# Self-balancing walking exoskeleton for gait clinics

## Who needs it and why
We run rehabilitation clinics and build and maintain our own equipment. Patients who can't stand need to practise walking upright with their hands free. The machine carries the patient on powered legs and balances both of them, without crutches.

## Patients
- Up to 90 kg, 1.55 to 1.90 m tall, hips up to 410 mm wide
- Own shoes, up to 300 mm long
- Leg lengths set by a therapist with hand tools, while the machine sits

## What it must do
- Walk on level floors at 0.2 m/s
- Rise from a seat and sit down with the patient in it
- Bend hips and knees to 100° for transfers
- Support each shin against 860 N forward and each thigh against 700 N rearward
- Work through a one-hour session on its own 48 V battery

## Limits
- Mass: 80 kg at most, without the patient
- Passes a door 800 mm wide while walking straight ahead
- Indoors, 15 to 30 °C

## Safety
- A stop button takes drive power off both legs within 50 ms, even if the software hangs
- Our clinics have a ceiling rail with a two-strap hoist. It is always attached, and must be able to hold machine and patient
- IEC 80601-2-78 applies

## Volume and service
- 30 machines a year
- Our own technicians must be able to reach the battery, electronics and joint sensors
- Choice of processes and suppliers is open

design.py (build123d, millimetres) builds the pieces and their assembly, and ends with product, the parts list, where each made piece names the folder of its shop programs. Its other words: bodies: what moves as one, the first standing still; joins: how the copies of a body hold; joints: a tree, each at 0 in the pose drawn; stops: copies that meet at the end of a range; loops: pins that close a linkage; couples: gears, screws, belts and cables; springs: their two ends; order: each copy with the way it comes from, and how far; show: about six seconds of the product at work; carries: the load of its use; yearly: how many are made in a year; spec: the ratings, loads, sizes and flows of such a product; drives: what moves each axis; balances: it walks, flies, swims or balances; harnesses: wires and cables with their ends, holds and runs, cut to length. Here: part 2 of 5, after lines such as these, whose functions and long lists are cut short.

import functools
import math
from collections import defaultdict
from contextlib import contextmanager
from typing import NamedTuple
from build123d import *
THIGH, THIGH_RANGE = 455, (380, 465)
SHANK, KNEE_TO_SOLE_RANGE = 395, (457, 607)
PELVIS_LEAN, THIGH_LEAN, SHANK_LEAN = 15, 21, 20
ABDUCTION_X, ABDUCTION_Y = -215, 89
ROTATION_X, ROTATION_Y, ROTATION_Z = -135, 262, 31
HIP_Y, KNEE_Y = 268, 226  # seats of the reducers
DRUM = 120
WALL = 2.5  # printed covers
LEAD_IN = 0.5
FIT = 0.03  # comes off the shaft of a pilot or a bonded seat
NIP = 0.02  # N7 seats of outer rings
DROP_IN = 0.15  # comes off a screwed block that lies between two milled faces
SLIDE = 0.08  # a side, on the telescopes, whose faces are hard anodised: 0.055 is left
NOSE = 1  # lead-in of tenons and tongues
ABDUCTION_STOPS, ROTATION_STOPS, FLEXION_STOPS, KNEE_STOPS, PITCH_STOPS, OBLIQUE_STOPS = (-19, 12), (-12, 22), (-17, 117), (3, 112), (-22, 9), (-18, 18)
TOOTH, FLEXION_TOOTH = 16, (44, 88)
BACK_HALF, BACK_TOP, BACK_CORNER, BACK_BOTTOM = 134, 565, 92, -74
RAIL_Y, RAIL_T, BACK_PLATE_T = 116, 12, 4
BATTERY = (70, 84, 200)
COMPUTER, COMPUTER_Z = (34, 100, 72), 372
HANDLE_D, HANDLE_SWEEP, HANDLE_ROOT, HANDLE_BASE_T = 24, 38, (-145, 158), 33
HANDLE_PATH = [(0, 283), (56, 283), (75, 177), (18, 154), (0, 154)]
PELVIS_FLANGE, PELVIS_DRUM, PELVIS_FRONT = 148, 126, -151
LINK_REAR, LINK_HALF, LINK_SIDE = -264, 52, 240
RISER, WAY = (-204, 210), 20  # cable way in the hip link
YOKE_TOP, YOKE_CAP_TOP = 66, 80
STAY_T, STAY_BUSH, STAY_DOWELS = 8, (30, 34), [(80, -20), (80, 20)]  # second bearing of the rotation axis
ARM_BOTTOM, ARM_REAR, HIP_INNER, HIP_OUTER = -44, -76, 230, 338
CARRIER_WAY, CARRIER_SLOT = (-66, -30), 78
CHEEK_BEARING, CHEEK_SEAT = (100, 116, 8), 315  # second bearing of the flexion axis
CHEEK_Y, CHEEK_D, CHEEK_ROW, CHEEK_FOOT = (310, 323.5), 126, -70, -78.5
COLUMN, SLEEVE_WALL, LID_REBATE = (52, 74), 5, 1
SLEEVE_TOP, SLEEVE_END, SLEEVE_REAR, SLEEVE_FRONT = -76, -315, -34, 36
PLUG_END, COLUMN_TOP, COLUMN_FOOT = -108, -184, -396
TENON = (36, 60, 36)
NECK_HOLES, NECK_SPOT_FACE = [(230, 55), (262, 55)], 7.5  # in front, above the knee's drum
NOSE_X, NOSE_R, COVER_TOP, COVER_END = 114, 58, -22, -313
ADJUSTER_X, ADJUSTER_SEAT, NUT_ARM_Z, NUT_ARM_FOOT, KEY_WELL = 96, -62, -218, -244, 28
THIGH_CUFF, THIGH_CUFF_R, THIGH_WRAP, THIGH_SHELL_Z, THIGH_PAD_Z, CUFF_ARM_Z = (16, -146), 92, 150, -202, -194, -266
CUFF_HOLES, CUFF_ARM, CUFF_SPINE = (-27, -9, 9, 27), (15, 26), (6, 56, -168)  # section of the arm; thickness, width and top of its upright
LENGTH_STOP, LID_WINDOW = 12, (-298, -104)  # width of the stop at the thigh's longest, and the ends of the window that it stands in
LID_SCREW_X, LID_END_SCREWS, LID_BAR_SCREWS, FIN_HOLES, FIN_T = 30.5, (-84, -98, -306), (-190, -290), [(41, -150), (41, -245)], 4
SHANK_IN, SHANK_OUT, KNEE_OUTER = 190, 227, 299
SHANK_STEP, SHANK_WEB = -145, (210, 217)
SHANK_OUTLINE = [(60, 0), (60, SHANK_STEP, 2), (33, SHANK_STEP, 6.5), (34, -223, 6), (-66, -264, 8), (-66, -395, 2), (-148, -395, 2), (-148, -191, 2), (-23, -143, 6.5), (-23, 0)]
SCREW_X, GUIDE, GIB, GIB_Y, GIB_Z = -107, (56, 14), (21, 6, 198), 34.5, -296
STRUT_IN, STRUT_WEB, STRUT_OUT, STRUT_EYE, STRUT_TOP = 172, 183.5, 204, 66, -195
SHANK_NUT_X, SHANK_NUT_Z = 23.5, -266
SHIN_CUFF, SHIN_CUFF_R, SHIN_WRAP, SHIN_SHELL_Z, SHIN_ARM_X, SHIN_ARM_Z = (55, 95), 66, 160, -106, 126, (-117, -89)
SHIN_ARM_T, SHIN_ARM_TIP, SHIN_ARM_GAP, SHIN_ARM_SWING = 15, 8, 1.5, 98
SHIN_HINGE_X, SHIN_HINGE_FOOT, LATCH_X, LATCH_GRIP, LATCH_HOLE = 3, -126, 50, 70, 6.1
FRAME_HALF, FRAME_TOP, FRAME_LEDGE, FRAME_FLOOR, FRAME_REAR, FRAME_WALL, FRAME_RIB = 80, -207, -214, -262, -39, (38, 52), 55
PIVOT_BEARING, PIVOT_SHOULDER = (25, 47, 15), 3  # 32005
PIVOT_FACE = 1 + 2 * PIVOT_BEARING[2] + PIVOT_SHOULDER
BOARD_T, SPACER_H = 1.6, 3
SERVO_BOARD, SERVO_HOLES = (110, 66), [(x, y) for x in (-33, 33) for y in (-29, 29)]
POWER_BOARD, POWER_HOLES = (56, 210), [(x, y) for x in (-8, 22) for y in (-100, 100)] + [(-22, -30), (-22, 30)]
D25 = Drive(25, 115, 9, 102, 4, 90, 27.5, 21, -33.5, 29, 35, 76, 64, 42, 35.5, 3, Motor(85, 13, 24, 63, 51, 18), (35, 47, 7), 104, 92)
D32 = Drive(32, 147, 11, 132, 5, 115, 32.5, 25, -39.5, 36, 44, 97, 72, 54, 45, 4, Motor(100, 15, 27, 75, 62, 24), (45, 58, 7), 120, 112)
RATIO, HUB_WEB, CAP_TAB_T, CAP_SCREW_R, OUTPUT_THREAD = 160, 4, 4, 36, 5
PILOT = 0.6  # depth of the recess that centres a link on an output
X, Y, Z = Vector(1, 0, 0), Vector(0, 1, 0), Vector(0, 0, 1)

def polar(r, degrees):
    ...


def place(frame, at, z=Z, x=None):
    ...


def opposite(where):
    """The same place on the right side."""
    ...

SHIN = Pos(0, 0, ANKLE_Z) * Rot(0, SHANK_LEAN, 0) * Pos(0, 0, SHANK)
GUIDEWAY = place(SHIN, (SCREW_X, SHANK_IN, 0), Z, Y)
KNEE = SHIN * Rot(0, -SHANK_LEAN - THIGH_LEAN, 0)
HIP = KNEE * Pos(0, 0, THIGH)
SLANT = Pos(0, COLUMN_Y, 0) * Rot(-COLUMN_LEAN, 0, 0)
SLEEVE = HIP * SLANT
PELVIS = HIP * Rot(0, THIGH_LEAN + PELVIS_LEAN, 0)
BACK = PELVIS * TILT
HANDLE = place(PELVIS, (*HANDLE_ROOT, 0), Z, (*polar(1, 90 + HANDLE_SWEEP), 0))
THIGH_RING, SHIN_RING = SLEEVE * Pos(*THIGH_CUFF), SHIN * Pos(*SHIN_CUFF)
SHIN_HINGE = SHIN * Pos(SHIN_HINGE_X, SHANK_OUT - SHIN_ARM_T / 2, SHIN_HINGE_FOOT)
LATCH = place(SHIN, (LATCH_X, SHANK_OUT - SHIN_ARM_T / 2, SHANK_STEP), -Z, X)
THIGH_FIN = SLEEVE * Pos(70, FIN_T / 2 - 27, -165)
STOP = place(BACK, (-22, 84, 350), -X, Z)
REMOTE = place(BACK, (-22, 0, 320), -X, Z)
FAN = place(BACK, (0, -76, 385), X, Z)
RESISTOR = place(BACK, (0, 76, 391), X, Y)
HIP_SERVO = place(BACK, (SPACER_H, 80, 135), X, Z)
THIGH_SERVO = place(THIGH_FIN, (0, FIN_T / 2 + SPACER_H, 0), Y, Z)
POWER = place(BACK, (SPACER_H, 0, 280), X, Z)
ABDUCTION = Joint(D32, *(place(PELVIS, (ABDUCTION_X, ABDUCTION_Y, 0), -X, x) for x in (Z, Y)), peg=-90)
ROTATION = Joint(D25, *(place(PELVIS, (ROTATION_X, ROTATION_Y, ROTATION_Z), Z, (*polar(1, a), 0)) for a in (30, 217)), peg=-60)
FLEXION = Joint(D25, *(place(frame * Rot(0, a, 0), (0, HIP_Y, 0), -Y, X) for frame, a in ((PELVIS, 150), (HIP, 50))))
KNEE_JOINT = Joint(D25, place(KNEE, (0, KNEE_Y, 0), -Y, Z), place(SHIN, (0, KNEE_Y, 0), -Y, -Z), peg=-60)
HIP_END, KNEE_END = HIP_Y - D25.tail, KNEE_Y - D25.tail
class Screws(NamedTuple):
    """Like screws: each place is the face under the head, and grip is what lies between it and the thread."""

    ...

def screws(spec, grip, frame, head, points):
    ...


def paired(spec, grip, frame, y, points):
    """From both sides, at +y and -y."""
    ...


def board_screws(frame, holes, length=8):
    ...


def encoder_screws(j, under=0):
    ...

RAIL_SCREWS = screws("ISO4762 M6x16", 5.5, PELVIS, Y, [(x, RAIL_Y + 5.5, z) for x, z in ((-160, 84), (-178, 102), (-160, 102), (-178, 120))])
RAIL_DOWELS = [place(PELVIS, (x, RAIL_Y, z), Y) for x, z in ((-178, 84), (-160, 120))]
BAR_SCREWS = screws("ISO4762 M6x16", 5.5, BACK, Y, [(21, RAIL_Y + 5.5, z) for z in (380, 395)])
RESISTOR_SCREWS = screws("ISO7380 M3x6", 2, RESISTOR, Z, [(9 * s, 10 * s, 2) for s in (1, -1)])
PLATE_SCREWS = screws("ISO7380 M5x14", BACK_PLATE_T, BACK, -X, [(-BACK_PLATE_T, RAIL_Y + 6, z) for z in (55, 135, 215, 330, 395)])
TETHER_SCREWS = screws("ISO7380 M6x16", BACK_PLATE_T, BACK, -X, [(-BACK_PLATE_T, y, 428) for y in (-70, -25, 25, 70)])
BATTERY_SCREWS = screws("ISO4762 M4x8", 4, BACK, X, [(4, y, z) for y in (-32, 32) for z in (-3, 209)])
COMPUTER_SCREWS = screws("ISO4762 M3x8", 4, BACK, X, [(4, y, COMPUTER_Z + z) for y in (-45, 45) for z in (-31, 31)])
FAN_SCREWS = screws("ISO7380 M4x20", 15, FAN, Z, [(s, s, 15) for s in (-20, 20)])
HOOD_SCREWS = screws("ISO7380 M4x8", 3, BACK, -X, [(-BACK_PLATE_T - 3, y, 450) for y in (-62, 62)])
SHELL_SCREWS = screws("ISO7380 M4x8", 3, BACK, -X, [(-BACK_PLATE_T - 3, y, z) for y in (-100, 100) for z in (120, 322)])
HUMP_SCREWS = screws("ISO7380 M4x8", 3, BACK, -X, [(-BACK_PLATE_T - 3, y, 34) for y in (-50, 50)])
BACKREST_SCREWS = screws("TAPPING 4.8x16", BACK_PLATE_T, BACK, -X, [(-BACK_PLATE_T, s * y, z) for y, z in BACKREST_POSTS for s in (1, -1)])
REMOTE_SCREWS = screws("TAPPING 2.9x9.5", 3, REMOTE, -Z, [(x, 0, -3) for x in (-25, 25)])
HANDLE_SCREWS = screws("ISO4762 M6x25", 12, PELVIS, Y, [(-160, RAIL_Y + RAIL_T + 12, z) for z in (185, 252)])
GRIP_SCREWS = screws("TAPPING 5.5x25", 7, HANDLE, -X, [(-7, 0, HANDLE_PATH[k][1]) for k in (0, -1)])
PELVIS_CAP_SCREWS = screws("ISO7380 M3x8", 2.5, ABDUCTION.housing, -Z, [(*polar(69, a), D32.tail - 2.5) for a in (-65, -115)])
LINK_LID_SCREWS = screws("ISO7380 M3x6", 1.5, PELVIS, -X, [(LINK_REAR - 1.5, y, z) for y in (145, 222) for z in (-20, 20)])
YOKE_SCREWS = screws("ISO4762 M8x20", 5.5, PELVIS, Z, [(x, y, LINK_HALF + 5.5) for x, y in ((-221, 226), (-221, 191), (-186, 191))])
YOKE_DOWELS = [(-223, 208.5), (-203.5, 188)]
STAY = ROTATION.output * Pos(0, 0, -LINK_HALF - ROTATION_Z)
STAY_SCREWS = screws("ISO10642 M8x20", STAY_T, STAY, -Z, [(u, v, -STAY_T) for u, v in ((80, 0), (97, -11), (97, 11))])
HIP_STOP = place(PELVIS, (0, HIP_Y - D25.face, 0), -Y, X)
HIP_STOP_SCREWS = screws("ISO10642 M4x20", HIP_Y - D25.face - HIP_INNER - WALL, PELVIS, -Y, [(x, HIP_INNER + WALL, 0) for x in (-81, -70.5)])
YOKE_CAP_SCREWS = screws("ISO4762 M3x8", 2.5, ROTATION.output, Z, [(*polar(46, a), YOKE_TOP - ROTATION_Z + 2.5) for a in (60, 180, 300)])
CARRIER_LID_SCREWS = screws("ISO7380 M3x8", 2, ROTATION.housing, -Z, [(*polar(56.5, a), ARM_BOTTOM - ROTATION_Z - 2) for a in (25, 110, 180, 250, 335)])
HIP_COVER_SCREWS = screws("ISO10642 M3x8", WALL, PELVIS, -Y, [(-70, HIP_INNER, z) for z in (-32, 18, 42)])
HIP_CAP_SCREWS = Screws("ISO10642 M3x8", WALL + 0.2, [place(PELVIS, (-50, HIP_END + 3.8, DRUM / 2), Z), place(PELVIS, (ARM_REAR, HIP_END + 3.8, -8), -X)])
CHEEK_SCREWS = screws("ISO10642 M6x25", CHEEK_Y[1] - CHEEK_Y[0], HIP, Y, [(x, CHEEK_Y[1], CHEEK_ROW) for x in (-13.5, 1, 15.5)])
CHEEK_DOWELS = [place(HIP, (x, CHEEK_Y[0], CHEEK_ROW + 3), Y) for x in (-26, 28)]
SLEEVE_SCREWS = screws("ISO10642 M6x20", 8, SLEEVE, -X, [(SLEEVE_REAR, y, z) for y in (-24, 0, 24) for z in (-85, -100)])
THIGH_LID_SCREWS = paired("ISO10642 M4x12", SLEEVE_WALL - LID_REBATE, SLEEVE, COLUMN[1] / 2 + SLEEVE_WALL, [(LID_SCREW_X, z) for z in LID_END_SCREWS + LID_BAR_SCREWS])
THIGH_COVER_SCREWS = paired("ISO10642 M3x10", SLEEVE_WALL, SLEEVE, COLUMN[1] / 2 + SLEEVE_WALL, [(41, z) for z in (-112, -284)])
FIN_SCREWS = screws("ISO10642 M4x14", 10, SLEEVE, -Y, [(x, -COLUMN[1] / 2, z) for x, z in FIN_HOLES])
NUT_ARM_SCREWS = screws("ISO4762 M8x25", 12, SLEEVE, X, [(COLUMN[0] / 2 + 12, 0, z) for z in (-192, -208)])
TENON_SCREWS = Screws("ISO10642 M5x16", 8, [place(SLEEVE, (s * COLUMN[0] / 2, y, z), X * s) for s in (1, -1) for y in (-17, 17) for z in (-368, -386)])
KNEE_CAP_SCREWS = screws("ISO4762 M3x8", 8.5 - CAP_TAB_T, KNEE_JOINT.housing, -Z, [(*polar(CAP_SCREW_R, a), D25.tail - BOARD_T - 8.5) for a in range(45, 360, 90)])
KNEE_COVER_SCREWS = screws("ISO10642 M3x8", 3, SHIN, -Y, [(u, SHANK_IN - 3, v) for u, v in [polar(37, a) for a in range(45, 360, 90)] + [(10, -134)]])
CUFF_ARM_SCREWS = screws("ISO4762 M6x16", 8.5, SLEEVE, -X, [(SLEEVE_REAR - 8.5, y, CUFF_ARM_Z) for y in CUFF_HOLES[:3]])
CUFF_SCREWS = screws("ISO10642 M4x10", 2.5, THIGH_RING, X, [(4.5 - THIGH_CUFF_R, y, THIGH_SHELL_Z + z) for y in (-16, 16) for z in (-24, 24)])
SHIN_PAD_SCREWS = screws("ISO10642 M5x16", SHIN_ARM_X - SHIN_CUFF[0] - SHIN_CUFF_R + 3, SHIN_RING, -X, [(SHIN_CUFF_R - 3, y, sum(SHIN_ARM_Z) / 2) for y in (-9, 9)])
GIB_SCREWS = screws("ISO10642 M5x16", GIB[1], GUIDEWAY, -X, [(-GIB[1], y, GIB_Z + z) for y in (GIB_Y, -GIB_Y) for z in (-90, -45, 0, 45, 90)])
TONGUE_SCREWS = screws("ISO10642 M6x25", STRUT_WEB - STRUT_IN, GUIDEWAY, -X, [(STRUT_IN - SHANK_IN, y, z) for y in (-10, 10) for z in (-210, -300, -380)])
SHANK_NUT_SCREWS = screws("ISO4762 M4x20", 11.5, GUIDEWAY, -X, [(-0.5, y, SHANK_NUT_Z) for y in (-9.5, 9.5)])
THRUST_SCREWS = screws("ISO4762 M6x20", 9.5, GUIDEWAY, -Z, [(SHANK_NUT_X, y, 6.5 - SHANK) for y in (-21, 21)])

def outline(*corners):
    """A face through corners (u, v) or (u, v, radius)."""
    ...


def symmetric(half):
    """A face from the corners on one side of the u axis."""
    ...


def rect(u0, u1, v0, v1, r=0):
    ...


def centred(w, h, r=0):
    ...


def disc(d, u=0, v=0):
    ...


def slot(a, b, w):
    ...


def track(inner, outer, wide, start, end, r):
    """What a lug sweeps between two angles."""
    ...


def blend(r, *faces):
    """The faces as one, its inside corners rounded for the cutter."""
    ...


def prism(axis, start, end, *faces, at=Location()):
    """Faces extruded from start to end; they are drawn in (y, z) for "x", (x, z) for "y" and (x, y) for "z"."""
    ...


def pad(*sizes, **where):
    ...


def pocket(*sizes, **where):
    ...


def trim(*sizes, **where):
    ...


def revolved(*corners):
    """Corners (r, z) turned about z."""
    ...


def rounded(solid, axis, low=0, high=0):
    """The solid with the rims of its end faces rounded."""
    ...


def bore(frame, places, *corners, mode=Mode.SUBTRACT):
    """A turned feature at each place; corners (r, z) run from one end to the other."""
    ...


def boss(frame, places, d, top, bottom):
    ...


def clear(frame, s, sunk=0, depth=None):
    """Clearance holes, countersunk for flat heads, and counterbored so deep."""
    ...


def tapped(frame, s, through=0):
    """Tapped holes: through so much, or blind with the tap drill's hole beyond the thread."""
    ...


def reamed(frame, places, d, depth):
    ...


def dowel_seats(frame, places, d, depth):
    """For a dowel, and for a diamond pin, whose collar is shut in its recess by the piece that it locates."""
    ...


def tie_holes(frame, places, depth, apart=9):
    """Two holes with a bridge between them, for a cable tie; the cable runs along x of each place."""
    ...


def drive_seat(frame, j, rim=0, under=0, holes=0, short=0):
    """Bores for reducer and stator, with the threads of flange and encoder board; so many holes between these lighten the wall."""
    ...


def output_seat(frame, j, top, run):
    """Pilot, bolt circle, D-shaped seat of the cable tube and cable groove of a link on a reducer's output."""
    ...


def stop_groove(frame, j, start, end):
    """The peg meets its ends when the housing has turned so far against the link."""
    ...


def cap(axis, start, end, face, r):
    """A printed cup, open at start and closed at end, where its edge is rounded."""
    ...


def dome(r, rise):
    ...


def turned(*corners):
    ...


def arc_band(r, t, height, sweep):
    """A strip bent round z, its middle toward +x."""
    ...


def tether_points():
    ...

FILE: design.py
@functools.cache
def make_back_rail():
    frame = BACK * Pos(0, RAIL_Y + RAIL_T / 2, 0)
    with BuildPart() as part:
        pad("y", -RAIL_T / 2, RAIL_T / 2, outline((0, -4, 3), (44, -9, 8), (72, 40, 20), (76, 200, 40), (64, 300, 40), (50, 404, 8), (0, 404, 3)))
        pocket("y", -RAIL_T / 2, RAIL_T / 2, rect(18, 58, 58, 88, 8), rect(18, 38, 100, 200, 8), rect(5, 50, 226, 320, 8), rect(8, 42, 342, 370, 8))
        clear(frame, RAIL_SCREWS, sunk=7)
        clear(frame, BAR_SCREWS, sunk=7)
        reamed(frame, [p * Rot(180, 0, 0) for p in RAIL_DOWELS], 8, RAIL_T)
        tapped(frame, PLATE_SCREWS)
        tapped(frame, HANDLE_SCREWS, through=RAIL_T)
    return part.part


BACK_TIES = [place(BACK, (0, 80, 22), X, Z)]


def make_back_plate():
    with BuildPart() as part:
        half = [(95, -10, 5), (95, 44, 4), (RAIL_Y + RAIL_T, 44, 3), (RAIL_Y + RAIL_T, 405, 10), (72, 462, 10)]
        pad("x", -BACK_PLATE_T, 0, outline(*half, *[(-y, z, r) for y, z, r in reversed(half)]))
        pocket("x", -BACK_PLATE_T, 0, rect(-28, 28, 14, 192, 8), rect(-75, 75, 268, 326, 8), rect(-34, 34, 348, 400, 8), rect(60, 90, 56, 240, 8), rect(-90, -60, 56, 240, 8))
        bore(BACK, [FAN], (23.5, 0), (23.5, -5))
        bore(BACK, [STOP], (16, 0), (16, -30))
        for s in (PLATE_SCREWS.both, TETHER_SCREWS, BACKREST_SCREWS):
            clear(BACK, s)
        for s in (BATTERY_SCREWS, COMPUTER_SCREWS, FAN_SCREWS, RESISTOR_SCREWS, HOOD_SCREWS, SHELL_SCREWS, HUMP_SCREWS, board_screws(HIP_SERVO, SERVO_HOLES).both, board_screws(POWER, POWER_HOLES)):
            tapped(BACK, s, through=BACK_PLATE_T)
        tie_holes(BACK, BACK_TIES + [opposite(p) for p in BACK_TIES], BACK_PLATE_T)
    return part.part


def make_tether_bar():
    """An arch between the rails, which take the pull of the overhead tether."""
    with BuildPart() as part:
        (dy, dz), (ey, ez) = polar(12, 126), (111, 453)
        half = [(72, 437, 12), (ey + dy, ez + dz), (ey - dy, ez - dz), (RAIL_Y, 430, 30), (RAIL_Y, 372, 2), (RAIL_Y - 12, 372, 2), (RAIL_Y - 12, 419, 12)]
        pad("x", 0, 28, outline(*half, *[(-c[0], *c[1:]) for c in reversed(half)]))
        tapped(BACK, TETHER_SCREWS)
        tapped(BACK, BAR_SCREWS.both, through=12)
        tapped(BACK, Screws("eye M8x14", 0, tether_points()))
    return part.part


def make_tether_eye():
    """Its swivel lifts the ring clear of the hood; both are drawn as one"""
    with BuildPart() as part:
        add(revolved((0, -14), (3, -14), (4, -13), (4, 0), (10, 0), (10, 8, 1), (6, 9), (6, 14), (0, 14)))
        with Locations(Plane.YZ * Pos(0, 23)):
            Torus(11, 3.5)
    return part.part


def make_brake_resistor():
    with BuildPart() as part:
        pad("x", -14, 14, outline((-7, 0), (7, 0), (7, 14, 4), (-7, 14, 4)))
        pad("z", 0, 2, centred(28, 27, 2))
        clear(RESISTOR, RESISTOR_SCREWS)
    return part.part


@functools.cache
def make_handle_base():
    with BuildPart() as part:
        add(rounded(prism("y", BACK_HALF + 1, BACK_HALF + HANDLE_BASE_T, outline((-169, 140, 8), (-117, 140, 8), (-122, 297, 8), (-169, 297, 8))), Axis.Y, high=3))
        pocket("x", 0, 60, rect(-60, 60, 100, 340), at=PELVIS.inverse() * HANDLE)
        pocket("y", BACK_HALF, BACK_HALF + 18, rect(-146, -126, 168, 269, 6.5))
        boss(PELVIS, HANDLE_SCREWS.places, 16, -4, -HANDLE_SCREWS.grip)
        clear(PELVIS, HANDLE_SCREWS, sunk=20)
        clear(PELVIS, GRIP_SCREWS, sunk=40)
    return part.part


@functools.cache
def make_handle():
    with BuildPart() as part:
        with BuildLine(Plane.XZ) as path:
            FilletPolyline(HANDLE_PATH, radius=24)
        with BuildSketch(Plane(path.line @ 0, z_dir=path.line % 0)):
            Circle(HANDLE_D / 2)
        sweep(path=path.line)
        bore(HANDLE, GRIP_SCREWS.places, (2.2, 5), (2.2, -28))
    return part.part


def make_battery():
    deep, wide, high = BATTERY
    with BuildPart() as part:
        add(rounded(prism("x", 0, deep, rect(-wide / 2, wide / 2, 3, 3 + high, 6)), Axis.X, high=4))
        pad("x", 0, 4, rect(-wide / 2 + 4, wide / 2 - 4, -9, high + 15, 4))
        clear(BACK, BATTERY_SCREWS)
        pocket("z", high - 5, high + 3, rect(5, 13.4, -8, 8))  # XT60 socket
        pad("z", high - 5, high + 2.5, disc(4.5, 9.2, 3.6), disc(4.5, 9.2, -3.6))
    return part.part


def make_computer():
    deep, wide, high = COMPUTER
    with BuildPart() as part:
        pad("x", 0, 4, centred(wide, high, 3))
        pad("x", 4, deep, centred(wide - 18, high, 3))
        pocket("x", deep - 12, deep, *[rect(-wide, wide, z - 2, z + 2) for z in range(-30, 31, 6)])  # cooling fins
        pocket("z", -high / 2, 3 - high / 2, Pos(14, 24) * centred(4.4, 11.4))  # JST GH socket
        clear(BACK * Pos(0, 0, COMPUTER_Z), COMPUTER_SCREWS)
    return part.part


def make_fan():
    with BuildPart() as part:
        pad("z", 0, 15, centred(50, 50, 4))
        pocket("z", 0, 15, disc(47.2), *[disc(4.3, u, v) for u in (-20, 20) for v in (-20, 20)])
        pad("z", 0, 14, disc(25))
        pad("z", 0, 2.2, *[Rot(0, 0, a) * rect(0, 24, -1, 1) for a in (0, 120, 240)])
        for k in range(7):
            pad("x", 11, 22, Pos(0, 8.5) * Rot(0, 0, 40) * centred(12, 0.8), at=Rot(0, 0, 360 * k / 7))
    return part.part


def make_keypad():
    with BuildPart() as part:
        pad("z", -1.5, -0.2, slot((-35, 0), (35, 0), 30))
        pad("z", -0.2, 0.4, *[disc(17, u, 0) for u in (34, 8, -18)], rect(-38, -32, -9, 9, 2))
        pad("z", -6, -1.5, centred(12, 6))
    return part.part


def make_power_key():
    return turned((0, -5), (4, -5), (4, -1), (9.5, -1), (9.5, 0), (8, 0.8), (6, 0.8), (6, 0.3), (0, 0.3))


def make_stop_button():
    return turned((0, -30), (8, -30), (8, 0), (10, 0), (10, 5), (6, 5), (6, 13), (15, 13), (15, 27, 6), (0, 27))


def make_charge_socket():
    with BuildPart() as part:
        add(revolved((0, -10.5), (8, -10.5), (8, -5.5), (9.5, -5.5), (9.5, -3), (8, -3), (8, 8.5), (6.6, 8.5), (6.6, -2), (0, -2)))
        pad("z", -15, 6.5, disc(2, 0, 3.8), disc(2, 0, -3.8))
    return part.part


def make_remote():
    with BuildPart() as part:
        add(rounded(prism("z", 0, 26, centred(105, 52, 16)), Axis.Z, 3, 8))
        pad("z", 26, 27, *[disc(13, u, v) for u in (-26, 0, 26) for v in (-9, 9)])
        pad("z", -6, 0, disc(14))
        bore(REMOTE, REMOTE_SCREWS.places, (1.1, 0), (1.1, -11))
    return part.part


# Pelvis and hips
def make_pelvis_beam():
    with BuildPart() as part:
        web = centred(2 * ABDUCTION_Y, 100)
        ears = [rect(s * (RAIL_Y - 18), s * RAIL_Y, 40, 129, 3) for s in (1, -1)]
        pad("x", ABDUCTION_X, ABDUCTION_X + 16, blend(11, web, *[disc(PELVIS_FLANGE, s * ABDUCTION_Y) for s in (1, -1)]))
        pad("x", ABDUCTION_X + 16, PELVIS_FRONT, blend(11, web, *ears, *[disc(PELVIS_DRUM, s * ABDUCTION_Y) for s in (1, -1)]))
        pocket("x", ABDUCTION_X + 16, -188, rect(-130, 130, 76, 130))
        pocket("x", ABDUCTION_X + 8, PELVIS_FRONT, centred(42, 84, 11))
        for j in (ABDUCTION, ABDUCTION._replace(housing=opposite(ABDUCTION.housing))):
            drive_seat(PELVIS, j)
        tapped(PELVIS, RAIL_SCREWS.both)
        for places in (RAIL_DOWELS, [opposite(p) for p in RAIL_DOWELS]):
            dowel_seats(PELVIS, places, 8, 12)
        tapped(PELVIS, PELVIS_CAP_SCREWS.both)
    return part.part


@functools.cache
def make_abduction_cap():
    with BuildPart() as part:
        cap("z", D32.tail, D32.tail - 28, disc(PELVIS_DRUM), 10)
        pad("z", D32.tail - 2.5, D32.tail, *[Rot(0, 0, a) * rect(61, 74, -5, 5, 2) for a in (-65, -115)])
        pocket("x", 38, 70, rect(-26, 26, D32.tail - 22, D32.tail + 8, 5))  # cables
        clear(ABDUCTION.housing, PELVIS_CAP_SCREWS)
    return part.part


def stay_dowels():
    return [place(STAY, (u, v, 0), -Z) for u, v in STAY_DOWELS]


def dowel_places():
    return [place(PELVIS, (x, y, LINK_HALF)) for x, y in YOKE_DOWELS]


LINK_TIE = ABDUCTION.output * Pos(70, 0, D32.face + 4)
YOKE_TIE = ROTATION.output * Pos(50, 0, D25.face + 4)
HEAD_TIE = FLEXION.output * Pos(50, 0, D25.face + 4)
COLUMN_TIES = [place(SLEEVE, (COLUMN[0] / 2, y, -254), X, Z) for y in (17, -17)]
SHANK_TIE = KNEE_JOINT.output * Pos(50, 0, D25.face + 4)


@functools.cache
def make_hip_link():
    front = ABDUCTION_X - D32.face + PILOT
    with BuildPart() as part:
        pad("x", LINK_REAR, front, disc(2 * LINK_HALF, ABDUCTION_Y))
        pad("z", -LINK_HALF, LINK_HALF, outline((LINK_REAR, ABDUCTION_Y), (LINK_REAR, LINK_SIDE, 5), (-176, LINK_SIDE), (-176, 180, 8), (front, 180, 11), (front, ABDUCTION_Y)))
        pad("x", front - 12, front, Pos(ABDUCTION_Y, 0) * blend(10.5, disc(2 * LINK_HALF), track(30, D32.peg[1] + 4, 3 * TOOTH, *[180 + a for a in ABDUCTION_STOPS], 6)))
        stop_groove(PELVIS, ABDUCTION, -ABDUCTION_STOPS[1], -ABDUCTION_STOPS[0])
        pocket("z", -LINK_HALF, LINK_HALF, disc(DRUM + 14, ROTATION_X, ROTATION_Y))
        pocket("y", LINK_SIDE - 7, LINK_SIDE, rect(LINK_REAR + 9, -208, -40, 44, 7))
        pocket("z", -LINK_HALF, -14, rect(-254, -230, 182, 228, 8))
        pocket("z", 14, LINK_HALF, rect(-255, -235, 182, 228, 8.2))
        output_seat(PELVIS, ABDUCTION, ABDUCTION_X - LINK_REAR, RISER[1] - ABDUCTION_Y)
        pocket("x", LINK_REAR, RISER[0], disc(WAY, RISER[1], 0))
        pocket("z", -WAY / 2 - 1, LINK_HALF, disc(WAY + 1, *RISER))
        tie_holes(PELVIS, [LINK_TIE], 5)
        tapped(PELVIS, YOKE_SCREWS)
        tapped(PELVIS, LINK_LID_SCREWS)
        tapped(PELVIS, STAY_SCREWS)
        dowel_seats(PELVIS, dowel_places(), 8, 12)
        dowel_seats(PELVIS, stay_dowels(), 8, 13.5)
    return part.part


def make_link_lid():
    with BuildPart() as part:
        pad("z", ABDUCTION_X - LINK_REAR, ABDUCTION_X - LINK_REAR + 1.5, blend(10, disc(88), rect(0, LINK_SIDE - 10 - ABDUCTION_Y, -27, 27, 5)))
        clear(ABDUCTION.output, LINK_LID_SCREWS)
    return part.part


def yoke_outline():
    return blend(12, disc(DRUM, ROTATION_X, ROTATION_Y), outline((-232, 180, 11), (-176, 180, 8), (-176, 200), (-140, 230), (-170, 290), (-232, 238, 11)))


@functools.cache
def make_hip_yoke():
    with BuildPart() as part:
        pad("z", LINK_HALF, YOKE_TOP, yoke_outline())
        pad("z", LINK_HALF - PILOT, LINK_HALF, disc(D25.body - 4, ROTATION_X, ROTATION_Y))
        output_seat(PELVIS, ROTATION, YOKE_TOP - ROTATION_Z, 86)
        stop_groove(PELVIS, ROTATION, *ROTATION_STOPS)
        pocket("z", LINK_HALF, YOKE_TOP, disc(WAY + 1, *RISER), *[disc(8, *d) for d in YOKE_DOWELS])
        tie_holes(PELVIS, [YOKE_TIE], 5)
        clear(PELVIS, YOKE_SCREWS, sunk=10)
        tapped(PELVIS, YOKE_CAP_SCREWS)
    return part.part


@functools.cache
def make_yoke_cap():
    with BuildPart() as part:
        cap("z", YOKE_TOP, YOKE_CAP_TOP, yoke_outline(), 6)
        boss(PELVIS, YOKE_CAP_SCREWS.places, 10, YOKE_CAP_TOP - YOKE_TOP - 3, -2.5)
        clear(PELVIS, YOKE_CAP_SCREWS, sunk=20)
    return part.part


def make_hip_stay():
    """With the yoke it forks round the carrier, so that the leg doesn't tilt the reducer's bearing"""
    with BuildPart() as part:
        pad("z", -STAY_T, 0, symmetric([(-24, 23, 22), (88, 29, 12), (109, 18, 8)]))
        reamed(STAY, [STAY], STAY_BUSH[1], STAY_T)
        reamed(STAY, [STAY * Pos(*at) for at in STAY_DOWELS], 8, STAY_T)
        clear(STAY, STAY_SCREWS)
    return part.part


def make_hip_stop():
    """Lies in a pocket of the carrier and reaches into the rim of the thigh head"""
    (tip, root), half = FLEXION_TOOTH, (TOOTH - DROP_IN) / 2
    with BuildPart() as part:
        pad("z", 0, HIP_STOP_SCREWS.grip, symmetric([(-root, half, 6.5), (-tip, half, 4)]))
        clear(HIP_STOP, HIP_STOP_SCREWS)
    return part.part


def hip_outline(rear, r):
    """The drum and the arm behind it, from the side."""
    return blend(6.5, disc(DRUM), outline((0, DRUM / 2), (rear, DRUM / 2, r), (rear, ARM_BOTTOM, r), (0, ARM_BOTTOM)))


@functools.cache
def make_hip_carrier():
    rim, journal, floor = D25.face - 2, (CHEEK_BEARING[0] - FIT) / 2, CHEEK_Y[0] - 0.5
    with BuildPart() as part:
        pad("z", -DRUM / 2, DRUM / 2, blend(6.5, disc(DRUM, ROTATION_X, ROTATION_Y), outline((ROTATION_X, HIP_INNER + WALL), (70, HIP_INNER + WALL), (70, HIP_END), (ARM_REAR, HIP_END), (ARM_REAR, 312, 6.5), (ROTATION_X, 312))))
        trim("y", 190, HIP_END, hip_outline(-200, 0))
        pocket("z", ROTATION_Z + rim, DRUM, rect(-200, ARM_REAR, 190, HIP_END), disc(DRUM + 6, ROTATION_X, ROTATION_Y))
        pocket("y", HIP_INNER, HIP_Y - rim, rect(-65, 70, -70, 70))
        pocket("y", floor, HIP_END, disc(CHEEK_D + 3.6), rect(-56, 0, -70, -32), rect(-30, 0, 40, 70))  # the thigh's cheek turns in this
        bore(Location(), [place(Location(), (0, 0, 0), Y)], (journal + 2.5, floor), (journal + 2.5, CHEEK_SEAT), (journal, CHEEK_SEAT), (journal, HIP_END - LEAD_IN), (journal - LEAD_IN, HIP_END), mode=Mode.ADD)
        pad("y", HIP_END, HIP_END + 7.5, rect(-56, -44, 49, DRUM / 2 - HIP_CAP_SCREWS.grip, 2), rect(ARM_REAR + HIP_CAP_SCREWS.grip, -65.5, -14, -2, 2))  # lugs for the cap
        pocket("y", 220, HIP_Y - D25.face, rect(-FLEXION_TOOTH[1] - 0.2, -50, -TOOTH / 2, TOOTH / 2, 6.5))
        drive_seat(PELVIS, ROTATION, rim, holes=9)
        drive_seat(PELVIS, FLEXION, rim, holes=11, short=11)
        pocket("z", ARM_BOTTOM - ROTATION_Z, D25.tail, disc(D25.board + 2), slot((0, 0), (CARRIER_SLOT, 0), 20), at=PELVIS.inverse() * ROTATION.housing)
        pocket("y", 300, HIP_END, disc(13, *CARRIER_WAY))
        tapped(PELVIS, CARRIER_LID_SCREWS)
        tapped(PELVIS, HIP_COVER_SCREWS)
        tapped(PELVIS, HIP_STOP_SCREWS)
        tapped(PELVIS, HIP_CAP_SCREWS, through=9)
    return part.part


def make_carrier_lid():
    low = ARM_BOTTOM - ROTATION_Z
    with BuildPart() as part:
        pad("z", low - 2, low, blend(6, disc(DRUM), slot((0, 0), (CARRIER_SLOT, 0), 25)))
        add(rounded(prism("z", low, low + 3, disc(D25.board + 2 - FIT)), Axis.Z, high=NOSE))  # spigot
        add(rounded(prism("z", -LINK_HALF - STAY_T - ROTATION_Z, low - 2, disc(STAY_BUSH[0] - 0.05)), Axis.Z, low=NOSE))  # journal in the stay
        clear(ROTATION.housing, CARRIER_LID_SCREWS)
    return part.part


@functools.cache
def make_hip_cap():
    with BuildPart() as part:
        cap("y", HIP_END, HIP_OUTER, hip_outline(ARM_REAR, 16), 6.5)
        add(place(Location(), (0, HIP_OUTER, 0), Y) * dome(DRUM / 2 - 7, 2.5))
        feet = [p for p in encoder_screws(FLEXION).places if (PELVIS.inverse() * p).position.X > -20]  # they stand round three screws of the encoder board, and keep the rim off the cheek
        boss(PELVIS, feet, 9, HIP_OUTER - HIP_END - BOARD_T - 1, 0)
        bore(PELVIS, feet, (3.1, 2.5), (3.1, 0))
        clear(PELVIS, HIP_CAP_SCREWS)
    return part.part


@functools.cache
def make_hip_cover():
    with BuildPart() as part:
        pad("y", HIP_INNER, HIP_INNER + WALL, hip_outline(ARM_REAR, 8))
        pocket("y", HIP_INNER, HIP_INNER + WALL, *[disc(4.5, *polar(38, a)) for a in (-45, -135)])
        clear(PELVIS, HIP_COVER_SCREWS)
    return part.part


# Thigh
@functools.cache
def make_thigh_head():
    deep, wide = COLUMN
    inner, face, half = HIP_Y - 35, HIP_Y - D25.face + PILOT, wide / 2 + SLEEVE_WALL
    with BuildPart() as part:
        pad("z", SLEEVE_TOP, -40, rect(SLEEVE_REAR, SLEEVE_FRONT, -half, half), at=SLANT)
        pocket("z", -58, 0, rect(-70, 0, 200, 340))
        pocket("z", -52, 0, rect(0, 70, 200, 340))
        pad("z", SLEEVE_TOP, ADJUSTER_SEAT, blend(6.5, rect(0, ADJUSTER_X + 12, -13, 13, 4), rect(0, SLEEVE_FRONT, -half, half)), at=SLANT)
        pocket("y", 200, 340, disc(DRUM + 3))
        pocket("y", CHEEK_Y[0], 340, centred(200, 200))
        pad("y", inner, face, blend(6.5, disc(DRUM - 8), rect(SLEEVE_REAR, SLEEVE_FRONT, -90, 0)))
        pocket("z", -120, SLEEVE_TOP, centred(300, 200), at=SLANT)
        add(SLANT * rounded(prism("z", PLUG_END, SLEEVE_TOP, centred(deep, wide - FIT)), Axis.Z, low=NOSE))
        pocket("z", PLUG_END, SLEEVE_TOP - 8, rect(-6, 20, -24, 28, 6.5), at=SLANT)
        pocket("y", inner, face, track(FLEXION_TOOTH[0] - 1, 62, TOOTH, 180 - FLEXION_STOPS[1], 180 - FLEXION_STOPS[0], 4.2))  # its ends meet the hip stop
        output_seat(HIP, FLEXION, 35, 60)
        tie_holes(HIP, [HEAD_TIE], 5)
        pocket("z", SLEEVE_TOP, ADJUSTER_SEAT, disc(10.1, ADJUSTER_X), at=SLANT)
        tapped(HIP, SLEEVE_SCREWS)
        tapped(HIP, CHEEK_SCREWS)
        dowel_seats(HIP, CHEEK_DOWELS, 8, 12)
    return part.part

@functools.cache
def make_thigh_cheek():
    """With the head it forks round the carrier: the leg's side moment becomes two radial loads, 62 apart."""
    (inner, outer), seat = CHEEK_Y, (CHEEK_BEARING[1] - NIP) / 2
    with BuildPart() as part:
        pad("y", inner, outer, blend(40, disc(CHEEK_D), rect(SLEEVE_REAR, SLEEVE_FRONT, CHEEK_FOOT, 0, 3)))
        bore(Location(), [place(Location(), (0, 0, 0), Y)], (seat - 3, inner), (seat - 3, CHEEK_SEAT), (seat, CHEEK_SEAT), (seat, outer - LEAD_IN), (seat + LEAD_IN, outer))
        clear(HIP, CHEEK_SCREWS)
        reamed(HIP, [p * Rot(180, 0, 0) for p in CHEEK_DOWELS], 8, 11)
    return part.part


def make_thigh_sleeve():
    deep, wide = COLUMN
    with BuildPart() as part:
        half = wide / 2 + SLEEVE_WALL
        pad("z", SLEEVE_END, SLEEVE_TOP, outline((SLEEVE_FRONT, half), (SLEEVE_REAR, half, 6), (SLEEVE_REAR, -half, 6), (SLEEVE_FRONT, -half)))
        pocket("z", SLEEVE_END, SLEEVE_TOP, rect(-deep / 2, 50, -wide / 2, wide / 2), rect(deep / 2, 50, -wide / 2 - LID_REBATE, wide / 2 + LID_REBATE))
        pocket("y", -half, half, disc(6.5, -7, COLUMN_TOP), disc(3.4, -12, -290), slot((7, -306), (7, -300), 6.5))  # sight holes on the column, and a slot to grease it
        clear(SLEEVE, SLEEVE_SCREWS)
        clear(SLEEVE, THIGH_LID_SCREWS)
        pocket("x", SLEEVE_REAR, 0, *[disc(6, y, CUFF_ARM_Z) for y in CUFF_HOLES])  # M6 for the cuff arm, on either leg
    return part.part


def make_thigh_lid():
    """At the thigh's longest the nut arm meets the post in its window, so that the length screw can't be run out of its thread."""
    deep, wide = COLUMN
    (low, top), post, stop = LID_WINDOW, LENGTH_STOP / 2, NUT_ARM_FOOT + THIGH - THIGH_RANGE[1]
    half = wide / 2 + LID_REBATE  # the rebates of the sleeve set the column's play
    with BuildPart() as part:
        pad("x", deep / 2, SLEEVE_FRONT, rect(-half, half, SLEEVE_END, SLEEVE_TOP))
        pad("x", SLEEVE_FRONT, 46, *[rect(s * 27, s * wide / 2, -292, -104) for s in (1, -1)])
        half_window = [(27, top, 6.5), (27, low, 6.5), (post, low, 6.5), (post, stop, 2)]
        pocket("x", deep / 2, SLEEVE_FRONT, outline(*half_window, *[(-y, z, r) for y, z, r in reversed(half_window)]))
        tapped(SLEEVE, paired(THIGH_LID_SCREWS.spec, THIGH_LID_SCREWS.grip, SLEEVE, wide / 2 + SLEEVE_WALL, [(LID_SCREW_X, z) for z in LID_END_SCREWS]))
        for bar in ((-half, -LENGTH_STOP), (LENGTH_STOP, half)):
            pocket("y", *bar, *[disc(4, LID_SCREW_X, z) for z in LID_BAR_SCREWS])  # M4 through the side bars
        tapped(SLEEVE, THIGH_COVER_SCREWS, through=10)
        clear(SLEEVE, paired(FIN_SCREWS.spec, 10, SLEEVE, wide / 2, FIN_HOLES))
    return part.part


FIN_TIES = [place(THIGH_FIN, (-7, FIN_T / 2, 92), Y, (-1, 0, 1.4)), place(THIGH_FIN, (12, FIN_T / 2, -98), Y, Z)]


def make_thigh_fin():
    with BuildPart() as part:
        pad("y", -FIN_T / 2, FIN_T / 2, outline((-34, -106, 3), (33, -106, 3), (33, 68, 3), (9, 102, 3), (-19, 102, 3), (-19, 60, 3), (-34, 60, 3)))
        tapped(THIGH_FIN, FIN_SCREWS, through=FIN_T)
        tapped(THIGH_FIN, board_screws(THIGH_SERVO, SERVO_HOLES), through=FIN_T)
        tie_holes(THIGH_FIN, FIN_TIES, FIN_T)
    return part.part


@functools.cache
def make_thigh_column():
    deep, wide = COLUMN
    with BuildPart() as part:
        pad("z", COLUMN_FOOT, COLUMN_TOP, centred(deep - 2 * SLIDE, wide - 2 * SLIDE, 3))
        pocket("z", COLUMN_FOOT, COLUMN_FOOT + TENON[2] + 1, centred(*TENON[:2], 7))
        pocket("z", COLUMN_FOOT + TENON[2], COLUMN_TOP, disc(32, -5, 17), disc(32, -5, -17))
        pocket("x", 0, deep, *[slot((y, -286), (y, -274), 16) for y in (17, -17)])  # cable windows
        pocket("y", -wide, wide, disc(4.5, 8, -382))  # shows that the tenon is home
        pocket("y", wide / 2 - 1.5, wide, rect(-16, 16, COLUMN_FOOT + 5, COLUMN_TOP - 40, 6.5))
        tie_holes(SLEEVE, COLUMN_TIES, 20)
        clear(SLEEVE, TENON_SCREWS)
        tapped(SLEEVE, NUT_ARM_SCREWS)
    return part.part


def make_nut_arm():
    root, low = COLUMN[0] / 2 - SLIDE, NUT_ARM_FOOT
    with BuildPart() as part:
        pad("y", -9, 9, outline((root, COLUMN_TOP), (COLUMN[0] / 2 + 12, COLUMN_TOP), (COLUMN[0] / 2 + 12, NUT_ARM_Z, 3.2), (ADJUSTER_X + 10, NUT_ARM_Z), (ADJUSTER_X + 10, low), (root, low)))
        pocket("z", low, NUT_ARM_Z, disc(10, ADJUSTER_X))  # M10
        clear(SLEEVE, NUT_ARM_SCREWS)
    return part.part


def thigh_body(less=0):
    """Flat sides, and a crowned front that falls back at both ends."""
    half, r, low, top = COLUMN[1] / 2 + SLEEVE_WALL - less, NOSE_R - less, COVER_END + less, COVER_TOP - less
    chin = low - 3 - ADJUSTER_SEAT
    with BuildPart(mode=Mode.PRIVATE) as part:
        pad("x", COLUMN[0] / 2, NOSE_X + 1, outline((half, low, 20 - less), (half, top, 32 - less), (-half, top, 32 - less), (-half, low, 20 - less)))
        add(Pos(NOSE_X - NOSE_R, 0, ADJUSTER_SEAT) * Rot(0, 0, 180) * revolved((0, chin), (r, chin, 24 - less), (r, r, r), (0, r)), mode=Mode.INTERSECT)
        crown = [f for f in part.faces() if f.bounding_box().min.X > 60]
        fillet([e for f in crown for e in f.edges() if sum(e in other.edges() for other in crown) == 1], 5 - less)
    return part.part


def key_well(wide):
    """Open upward and forward, for the key that sets the length."""
    with BuildPart(mode=Mode.PRIVATE) as part:
        pad("x", 0, 150, slot((0, 0), (0, ADJUSTER_SEAT + 8), wide))
        trim("z", -100, 0, slot((ADJUSTER_X, 0), (150, 0), wide + 1))
    return part.part


@functools.cache
def make_thigh_cover():
    half = COLUMN[1] / 2 + SLEEVE_WALL
    with BuildPart() as part:
        add(thigh_body())
        with BuildPart(mode=Mode.SUBTRACT):
            add(thigh_body(WALL))
            bore(SLEEVE, THIGH_COVER_SCREWS.places, (7, 0), (7, -SLEEVE_WALL))
            with BuildPart(mode=Mode.SUBTRACT):
                add(key_well(KEY_WELL + 2 * WALL))
                trim("z", ADJUSTER_SEAT + 11, 0, centred(400, 100))
        pocket("x", -70, SLEEVE_FRONT + 0.2, centred(200, 800))
        pocket("y", 200, 360, disc(CHEEK_D + 1), at=SLANT.inverse())
        pocket("y", CHEEK_Y[0] - 0.5, 360, blend(40, disc(CHEEK_D + 1), rect(SLEEVE_REAR, SLEEVE_FRONT + 0.5, CHEEK_FOOT, 0)), at=SLANT.inverse())
        add(key_well(KEY_WELL), mode=Mode.SUBTRACT)
        pocket("y", -50, -30, disc(30, 40, -50))  # cables from the hip
        for y in (half - 1, -half - 4):  # the sides step in at the lower end
            pocket("y", y, y + 5, rect(0, 80, COVER_END - 10, COVER_END + 18, 4))
        clear(SLEEVE, THIGH_COVER_SCREWS)
    return part.part


@functools.cache
def make_knee_housing():
    rim, slant = D25.face - 2, KNEE.inverse() * SLEEVE
    with BuildPart() as part:
        pad("y", KNEE_Y - rim, KNEE_END, blend(6.5, disc(DRUM), rect(-COLUMN[0] / 2, COLUMN[0] / 2, 0, 80)))
        pocket("z", COLUMN_FOOT, 0, centred(100, 120), at=slant)
        add(slant * rounded(prism("z", COLUMN_FOOT, COLUMN_FOOT + TENON[2], centred(TENON[0] - FIT, TENON[1] - FIT, 7.5)), Axis.Z, high=NOSE))
        drive_seat(KNEE, KNEE_JOINT, rim, under=CAP_TAB_T, holes=11)
        pocket("z", COLUMN_FOOT - 11, COLUMN_FOOT + TENON[2], disc(17, 0, 17), at=slant)
        pocket("y", 257, KNEE_END, rect(-8, 8, 44.5, 55.5, 4.2))
        pocket("y", KNEE_END - 7, KNEE_END, rect(-8, 8, 35, 55.5, 4.2))
        pocket("x", COLUMN[0] / 2, 50, *[disc(NECK_SPOT_FACE, *at) for at in NECK_HOLES])  # spot faces, level with the neck, on which the drill starts
        pocket("x", 21, 50, *[disc(5.5, *at) for at in NECK_HOLES])
        tapped(KNEE, TENON_SCREWS, through=TENON[0] / 2 + 1)
    return part.part


def make_knee_cap():
    with BuildPart() as part:
        cap("z", D25.tail, KNEE_Y - KNEE_OUTER, disc(DRUM), 8)
        boss(KNEE_JOINT.housing, KNEE_CAP_SCREWS.places, 9, 6, -KNEE_CAP_SCREWS.grip)
        clear(KNEE_JOINT.housing, KNEE_CAP_SCREWS, sunk=10)
    return part.part


def make_cap_tab():
    reach = D25.board_circle / 2 - CAP_SCREW_R
    with BuildPart() as part:
        pad("z", 0, CAP_TAB_T, slot((0, 0), (reach, 0), 8))
        pocket("z", 0, CAP_TAB_T, disc(3), disc(3.4, reach))  # M3 for the cap's screw
    return part.part


@functools.cache
def make_cuff_arm():
    """Its upright cradles the shell. Nothing stands behind the upright, where the calf comes in a deep bend."""
    (x, y), (t, high), (thin, wide, top) = THIGH_CUFF, CUFF_ARM, CUFF_SPINE
    back, lip = x - THIGH_CUFF_R - thin, x - math.sqrt(THIGH_CUFF_R ** 2 - (wide / 2) ** 2)
    with BuildPart() as part:
        pad("x", back, back + t, rect(y - wide / 2, y + wide / 2, CUFF_ARM_Z - high / 2, top, 8))
        pocket("z", CUFF_ARM_Z - high, top, disc(2 * THIGH_CUFF_R, x, y))
        pocket("z", CUFF_ARM_Z - high, top, *[Pos(u, y + s * wide / 2) * Rot(0, 0, 45) * centred(0.8, 0.8) for u in (lip, back) for s in (1, -1)])  # breaks the upright's edges
        pad("z", CUFF_ARM_Z - high / 2, CUFF_ARM_Z + high / 2, outline((SLEEVE_REAR, 21), (SLEEVE_REAR, -54, 20), (back + t, -96, 20), (back + t, y - 42, 34), (x - 62, y - 74, 4), (x - 69, y - 82, 4), (back, y - 47, 42), (back, -89, 35),
                                                                     (SLEEVE_REAR - t, -47, 20), (SLEEVE_REAR - t, 21, 4)))
        clear(SLEEVE, CUFF_ARM_SCREWS, sunk=8)
        chamfer([e for e in part.edges().filter_by(GeomType.CIRCLE) if e.is_closed and math.isclose(e.arc_center.X, SLEEVE_REAR - t, abs_tol=0.01)], 0.5)  # the counterbores' mouths
        tapped(SLEEVE, CUFF_SCREWS, through=t)
    return part.part


def make_thigh_shell():
    """An open trough, for thighs 140 to 190 across. The thigh presses it against the arm's upright, and its screws carry no load."""
    lip = polar(THIGH_CUFF_R, 180 - THIGH_WRAP / 2)[0]
    with BuildPart() as part:
        add(Pos(0, 0, THIGH_SHELL_Z) * Rot(0, 0, 180) * arc_band(THIGH_CUFF_R - 4, 4, 94, 180))
        trim("y", -100, 100, rect(-THIGH_CUFF_R - 30, lip, THIGH_SHELL_Z - 47, THIGH_SHELL_Z + 47, 22))
        clear(THIGH_RING, CUFF_SCREWS, sunk=4, depth=5)
    return part.part


# Pads and straps are plain bands without hems or stitching
THIGH_PAD, THIGH_STRAP, THIGH_TAB = (THIGH_CUFF_R - 4, 4, 78, 196), (THIGH_CUFF_R, 2, 25, 230), (THIGH_CUFF_R, 2, 25, 125)
SHIN_BAND = (SHIN_CUFF_R, 3, 56, 352)
THIGH_LINER, SHIN_LINER = (THIGH_CUFF_R - 10, 6, 100, THIGH_WRAP + 6), (SHIN_CUFF_R - 9, 6, 150, SHIN_WRAP + 6)  # they stand beyond the edges of their shells


def make_thigh_liner():
    return arc_band(*THIGH_LINER)


def make_shin_liner():
    return arc_band(*SHIN_LINER)


def make_thigh_pad():
    return arc_band(*THIGH_PAD)


def make_thigh_strap():
    return arc_band(*THIGH_STRAP)


def make_thigh_tab():
    return arc_band(*THIGH_TAB)


def make_shin_band():
    return arc_band(*SHIN_BAND)


# Shank
@functools.cache
def make_shank():
    face, guide = KNEE_Y - D25.face + PILOT, SHIN.inverse() * GUIDEWAY
    with BuildPart() as part:
        pad("y", SHANK_IN, SHANK_OUT, blend(6.5, disc(DRUM), outline(*SHANK_OUTLINE)))
        pad("y", *SHANK_WEB, blend(6.5, outline(*SHANK_OUTLINE), outline((-128, -184), (-20, -184), (-20, -113)), disc(14, -72, -147)))  # web behind the neck
        pocket("y", face, SHANK_OUT, disc(DRUM + 9), rect(0, 70, -28, 0))
        stop_groove(SHIN, KNEE_JOINT, *[a - THIGH_LEAN - SHANK_LEAN for a in KNEE_STOPS])
        output_seat(SHIN, KNEE_JOINT, KNEE_Y - SHANK_IN, 95)
        pocket("y", SHANK_IN, KNEE_Y - D25.face - 4, slot((0, -95), (-45, -140), 16), slot((0, -78), (-45, -123), 16))  # the cable leaves behind the neck
        pocket("y", SHANK_IN, SHANK_OUT - SHIN_ARM_T - 5, rect(17, 54, -136, -84, 6.5))
        pocket("y", SHANK_IN, SHANK_OUT - 1.5, Pos(LATCH_X, SHANK_STEP + LATCH_GRIP + 4.5) * centred(12, 10, 4.2))  # the latch pin's balls open in this
        pocket("y", SHANK_IN, STRUT_OUT + 1.5, outline((-57, -182, 6.5), (-28, -182, 6.5), (50, -280), (-57, -280)))  # the strut rises into this
        pocket("y", SHANK_IN, SHANK_OUT - 5, outline((-52, -162, 6.5), (-22, -151, 6.5), (27, -151, 6.5), (27, -218, 6.5), (-52, -250, 6.5)), outline((SCREW_X - 15, -188, 6.5), (-80, -172, 6.5), (-80, -200, 6.5), (SCREW_X - 15, -215, 6.5)))
        pocket("y", SHANK_OUT - SHIN_ARM_T, SHANK_OUT, rect(SHIN_HINGE_X - 0.5 - SHIN_ARM_T / 2 * math.tan(math.radians(SHIN_ARM_SWING / 2)), 80, SHIN_ARM_Z[0] - SHIN_ARM_GAP, SHIN_ARM_Z[1] + SHIN_ARM_GAP, 3.2))  # its rear edge stops the open arm
        pocket("x", 0, GUIDE[1], rect(-GUIDE[0] / 2, GUIDE[0] / 2, -400, -140), at=guide)
        pocket("x", 0, 33, rect(-15, 15, -400, -192, 6.5), rect(-GUIDE[0] / 2, GUIDE[0] / 2, -420, 16 - SHANK, 4.2), at=guide)
        pocket("y", SHANK_OUT - 1.5, SHANK_OUT, slot((SCREW_X, -290), (SCREW_X, -272), 17))  # sight window on the length screw
        pocket("y", SHANK_OUT - 6, SHANK_OUT, slot((SCREW_X, -290), (SCREW_X, -272), 6.5), disc(8.5, -128, -327), disc(3.4, -73, -384))
        tie_holes(SHIN, [SHANK_TIE], 5)
        bore(SHIN, [SHIN_HINGE], (3, -0.6), (3, 70))
        bore(SHIN, [LATCH], (LATCH_HOLE / 2, 0), (LATCH_HOLE / 2, -LATCH_GRIP - 1))
        for s in (GIB_SCREWS, THRUST_SCREWS, KNEE_COVER_SCREWS):
            tapped(SHIN, s)
    return part.part


@functools.cache
def make_knee_cover():
    with BuildPart() as part:
        pad("y", SHANK_IN - 3, SHANK_IN, blend(6.5, disc(DRUM), outline((60, 0), (60, -143, 4), (-23, -143, 4), (-23, 0))))
        clear(SHIN, KNEE_COVER_SCREWS)
    return part.part


@functools.cache
def make_shin_arm():
    """It tapers toward the pad, as its bending moment does."""
    (low, high), r = SHIN_ARM_Z, SHIN_ARM_T / 2
    tail, inner, rise = SHIN_HINGE_X - r, SHANK_OUT - SHIN_ARM_T, SHIN_ARM_GAP - 0.15
    with BuildPart() as part:
        pad("z", low, high, outline((tail, SHANK_OUT, r), (SHIN_ARM_X + SHIN_ARM_T + 1, SHANK_OUT, 38), (SHIN_ARM_X + SHIN_ARM_TIP, 58, 3), (SHIN_ARM_X, 58, 3), (SHIN_ARM_X, inner, 26), (tail, inner, r)))
        pad("z", low - rise, high + rise, disc(10, SHIN_HINGE_X, inner + r))
        pocket("z", low - rise, high + rise, disc(6.1, SHIN_HINGE_X, inner + r), disc(LATCH_HOLE + 0.1, LATCH_X, inner + r))
        tapped(SHIN, SHIN_PAD_SCREWS, through=SHIN_ARM_T)
    return part.part


def make_shin_shell():
    """An open trough, for shins 100 to 130 across; its bracket hooks over the arm."""
    inner, arm, top = SHIN_CUFF_R - 3, SHIN_ARM_X - SHIN_CUFF[0], SHIN_ARM_Z[1]
    with BuildPart() as part:
        pad("x", inner - 8, arm, rect(-28, 28, -119, top - 0.5, 4))
        pocket("z", -200, 0, disc(2 * inner))
        add(Pos(0, 0, SHIN_SHELL_Z) * arc_band(inner, 3, 144, SHIN_WRAP))
        pad("x", arm - 1.8, arm, rect(-28, 28, top - 10, top + 4))
        pad("x", arm - 1.8, arm + 8, outline((-28, top + 0.3), (28, top + 0.3), (28, top + 9, 4), (-28, top + 9, 4)))
        clear(SHIN_RING, SHIN_PAD_SCREWS, sunk=4)
    return part.part


def make_gib():
    frame = GUIDEWAY * Pos(0, GIB_Y, GIB_Z)
    with BuildPart() as part:
        pad("x", -GIB[1], 0, rect(6.5 - GIB[0], 6.5, -GIB[2] / 2, GIB[2] / 2, 2))
        clear(frame, GIB_SCREWS)
    return part.part


def make_tongue():
    with BuildPart() as part:
        pad("x", SLIDE, GUIDE[1] - SLIDE, rect(SLIDE - GUIDE[0] / 2, GUIDE[0] / 2 - SLIDE, -SHANK, STRUT_TOP, 2))
        pocket("y", -40, 40, outline((GUIDE[1] - NOSE, STRUT_TOP), (GUIDE[1], STRUT_TOP), (GUIDE[1], STRUT_TOP - NOSE)))
        pad("x", STRUT_WEB - SHANK_IN, SLIDE, rect(-19.5, 19.5, -SHANK, STRUT_TOP))
        pocket("x", 11, 20, rect(-40, 40, SHANK_NUT_Z - 9, SHANK_NUT_Z + 9))
        pocket("x", -10, 20, rect(-12, 12, -366, -314, 6.5), rect(-12, 12, -250, -222, 6.5))
        pocket("x", -10, 20, *[disc(15, y, FRAME_FLOOR + 11) for y in (30, -30)])  # way in for a screw of the calf frame
        tapped(GUIDEWAY, TONGUE_SCREWS, through=21)
        clear(GUIDEWAY, SHANK_NUT_SCREWS, sunk=7)
    return part.part


def make_shank_nut():
    """The weight draws it onto the lower face of the tongue's notch; its play lies above."""
    with BuildPart() as part:
        pad("z", SHANK_NUT_Z - 9, SHANK_NUT_Z + 9 - DROP_IN, rect(11, 32, -14, 14, 1))
        pocket("z", -400, 0, disc(8, SHANK_NUT_X))  # M8
        tapped(GUIDEWAY, SHANK_NUT_SCREWS)
    return part.part


def make_thrust_block():
    with BuildPart() as part:
        pad("x", GUIDE[1] + 0.5, 32.8, rect(0.2 - GUIDE[0] / 2, GUIDE[0] / 2 - 0.2, -SHANK, 16 - SHANK))
        fillet(part.edges().filter_by(Axis.X).group_by(Axis.Z)[-1], 4.2)
        clear(GUIDEWAY, THRUST_SCREWS, sunk=7)
        bore(GUIDEWAY, [place(GUIDEWAY, (SHANK_NUT_X, 0, -SHANK), -Z)], (7, 0), (7, -8), (4.05, -8), (4.05, -16))
    return part.part


def pivot_seats(frame, pivot):
    """Seats of two taper roller bearings, back to back."""
    _, outer, width = PIVOT_BEARING
    r, near, far = (outer - NIP) / 2, 1 + width, 1 + width + PIVOT_SHOULDER
    bore(frame, [pivot], (r + LEAD_IN, 1), (r, 1 + LEAD_IN), (r, near), (r - 2.5, near), (r - 2.5, far), (r, far), (r, PIVOT_FACE - LEAD_IN), (r + LEAD_IN, PIVOT_FACE))


def pivot_cap_screws(pivot):
    return screws("ISO4762 M3x10", 5.5, pivot, Z, [(*polar(28.5, a), 39.5) for a in (50, -50)])
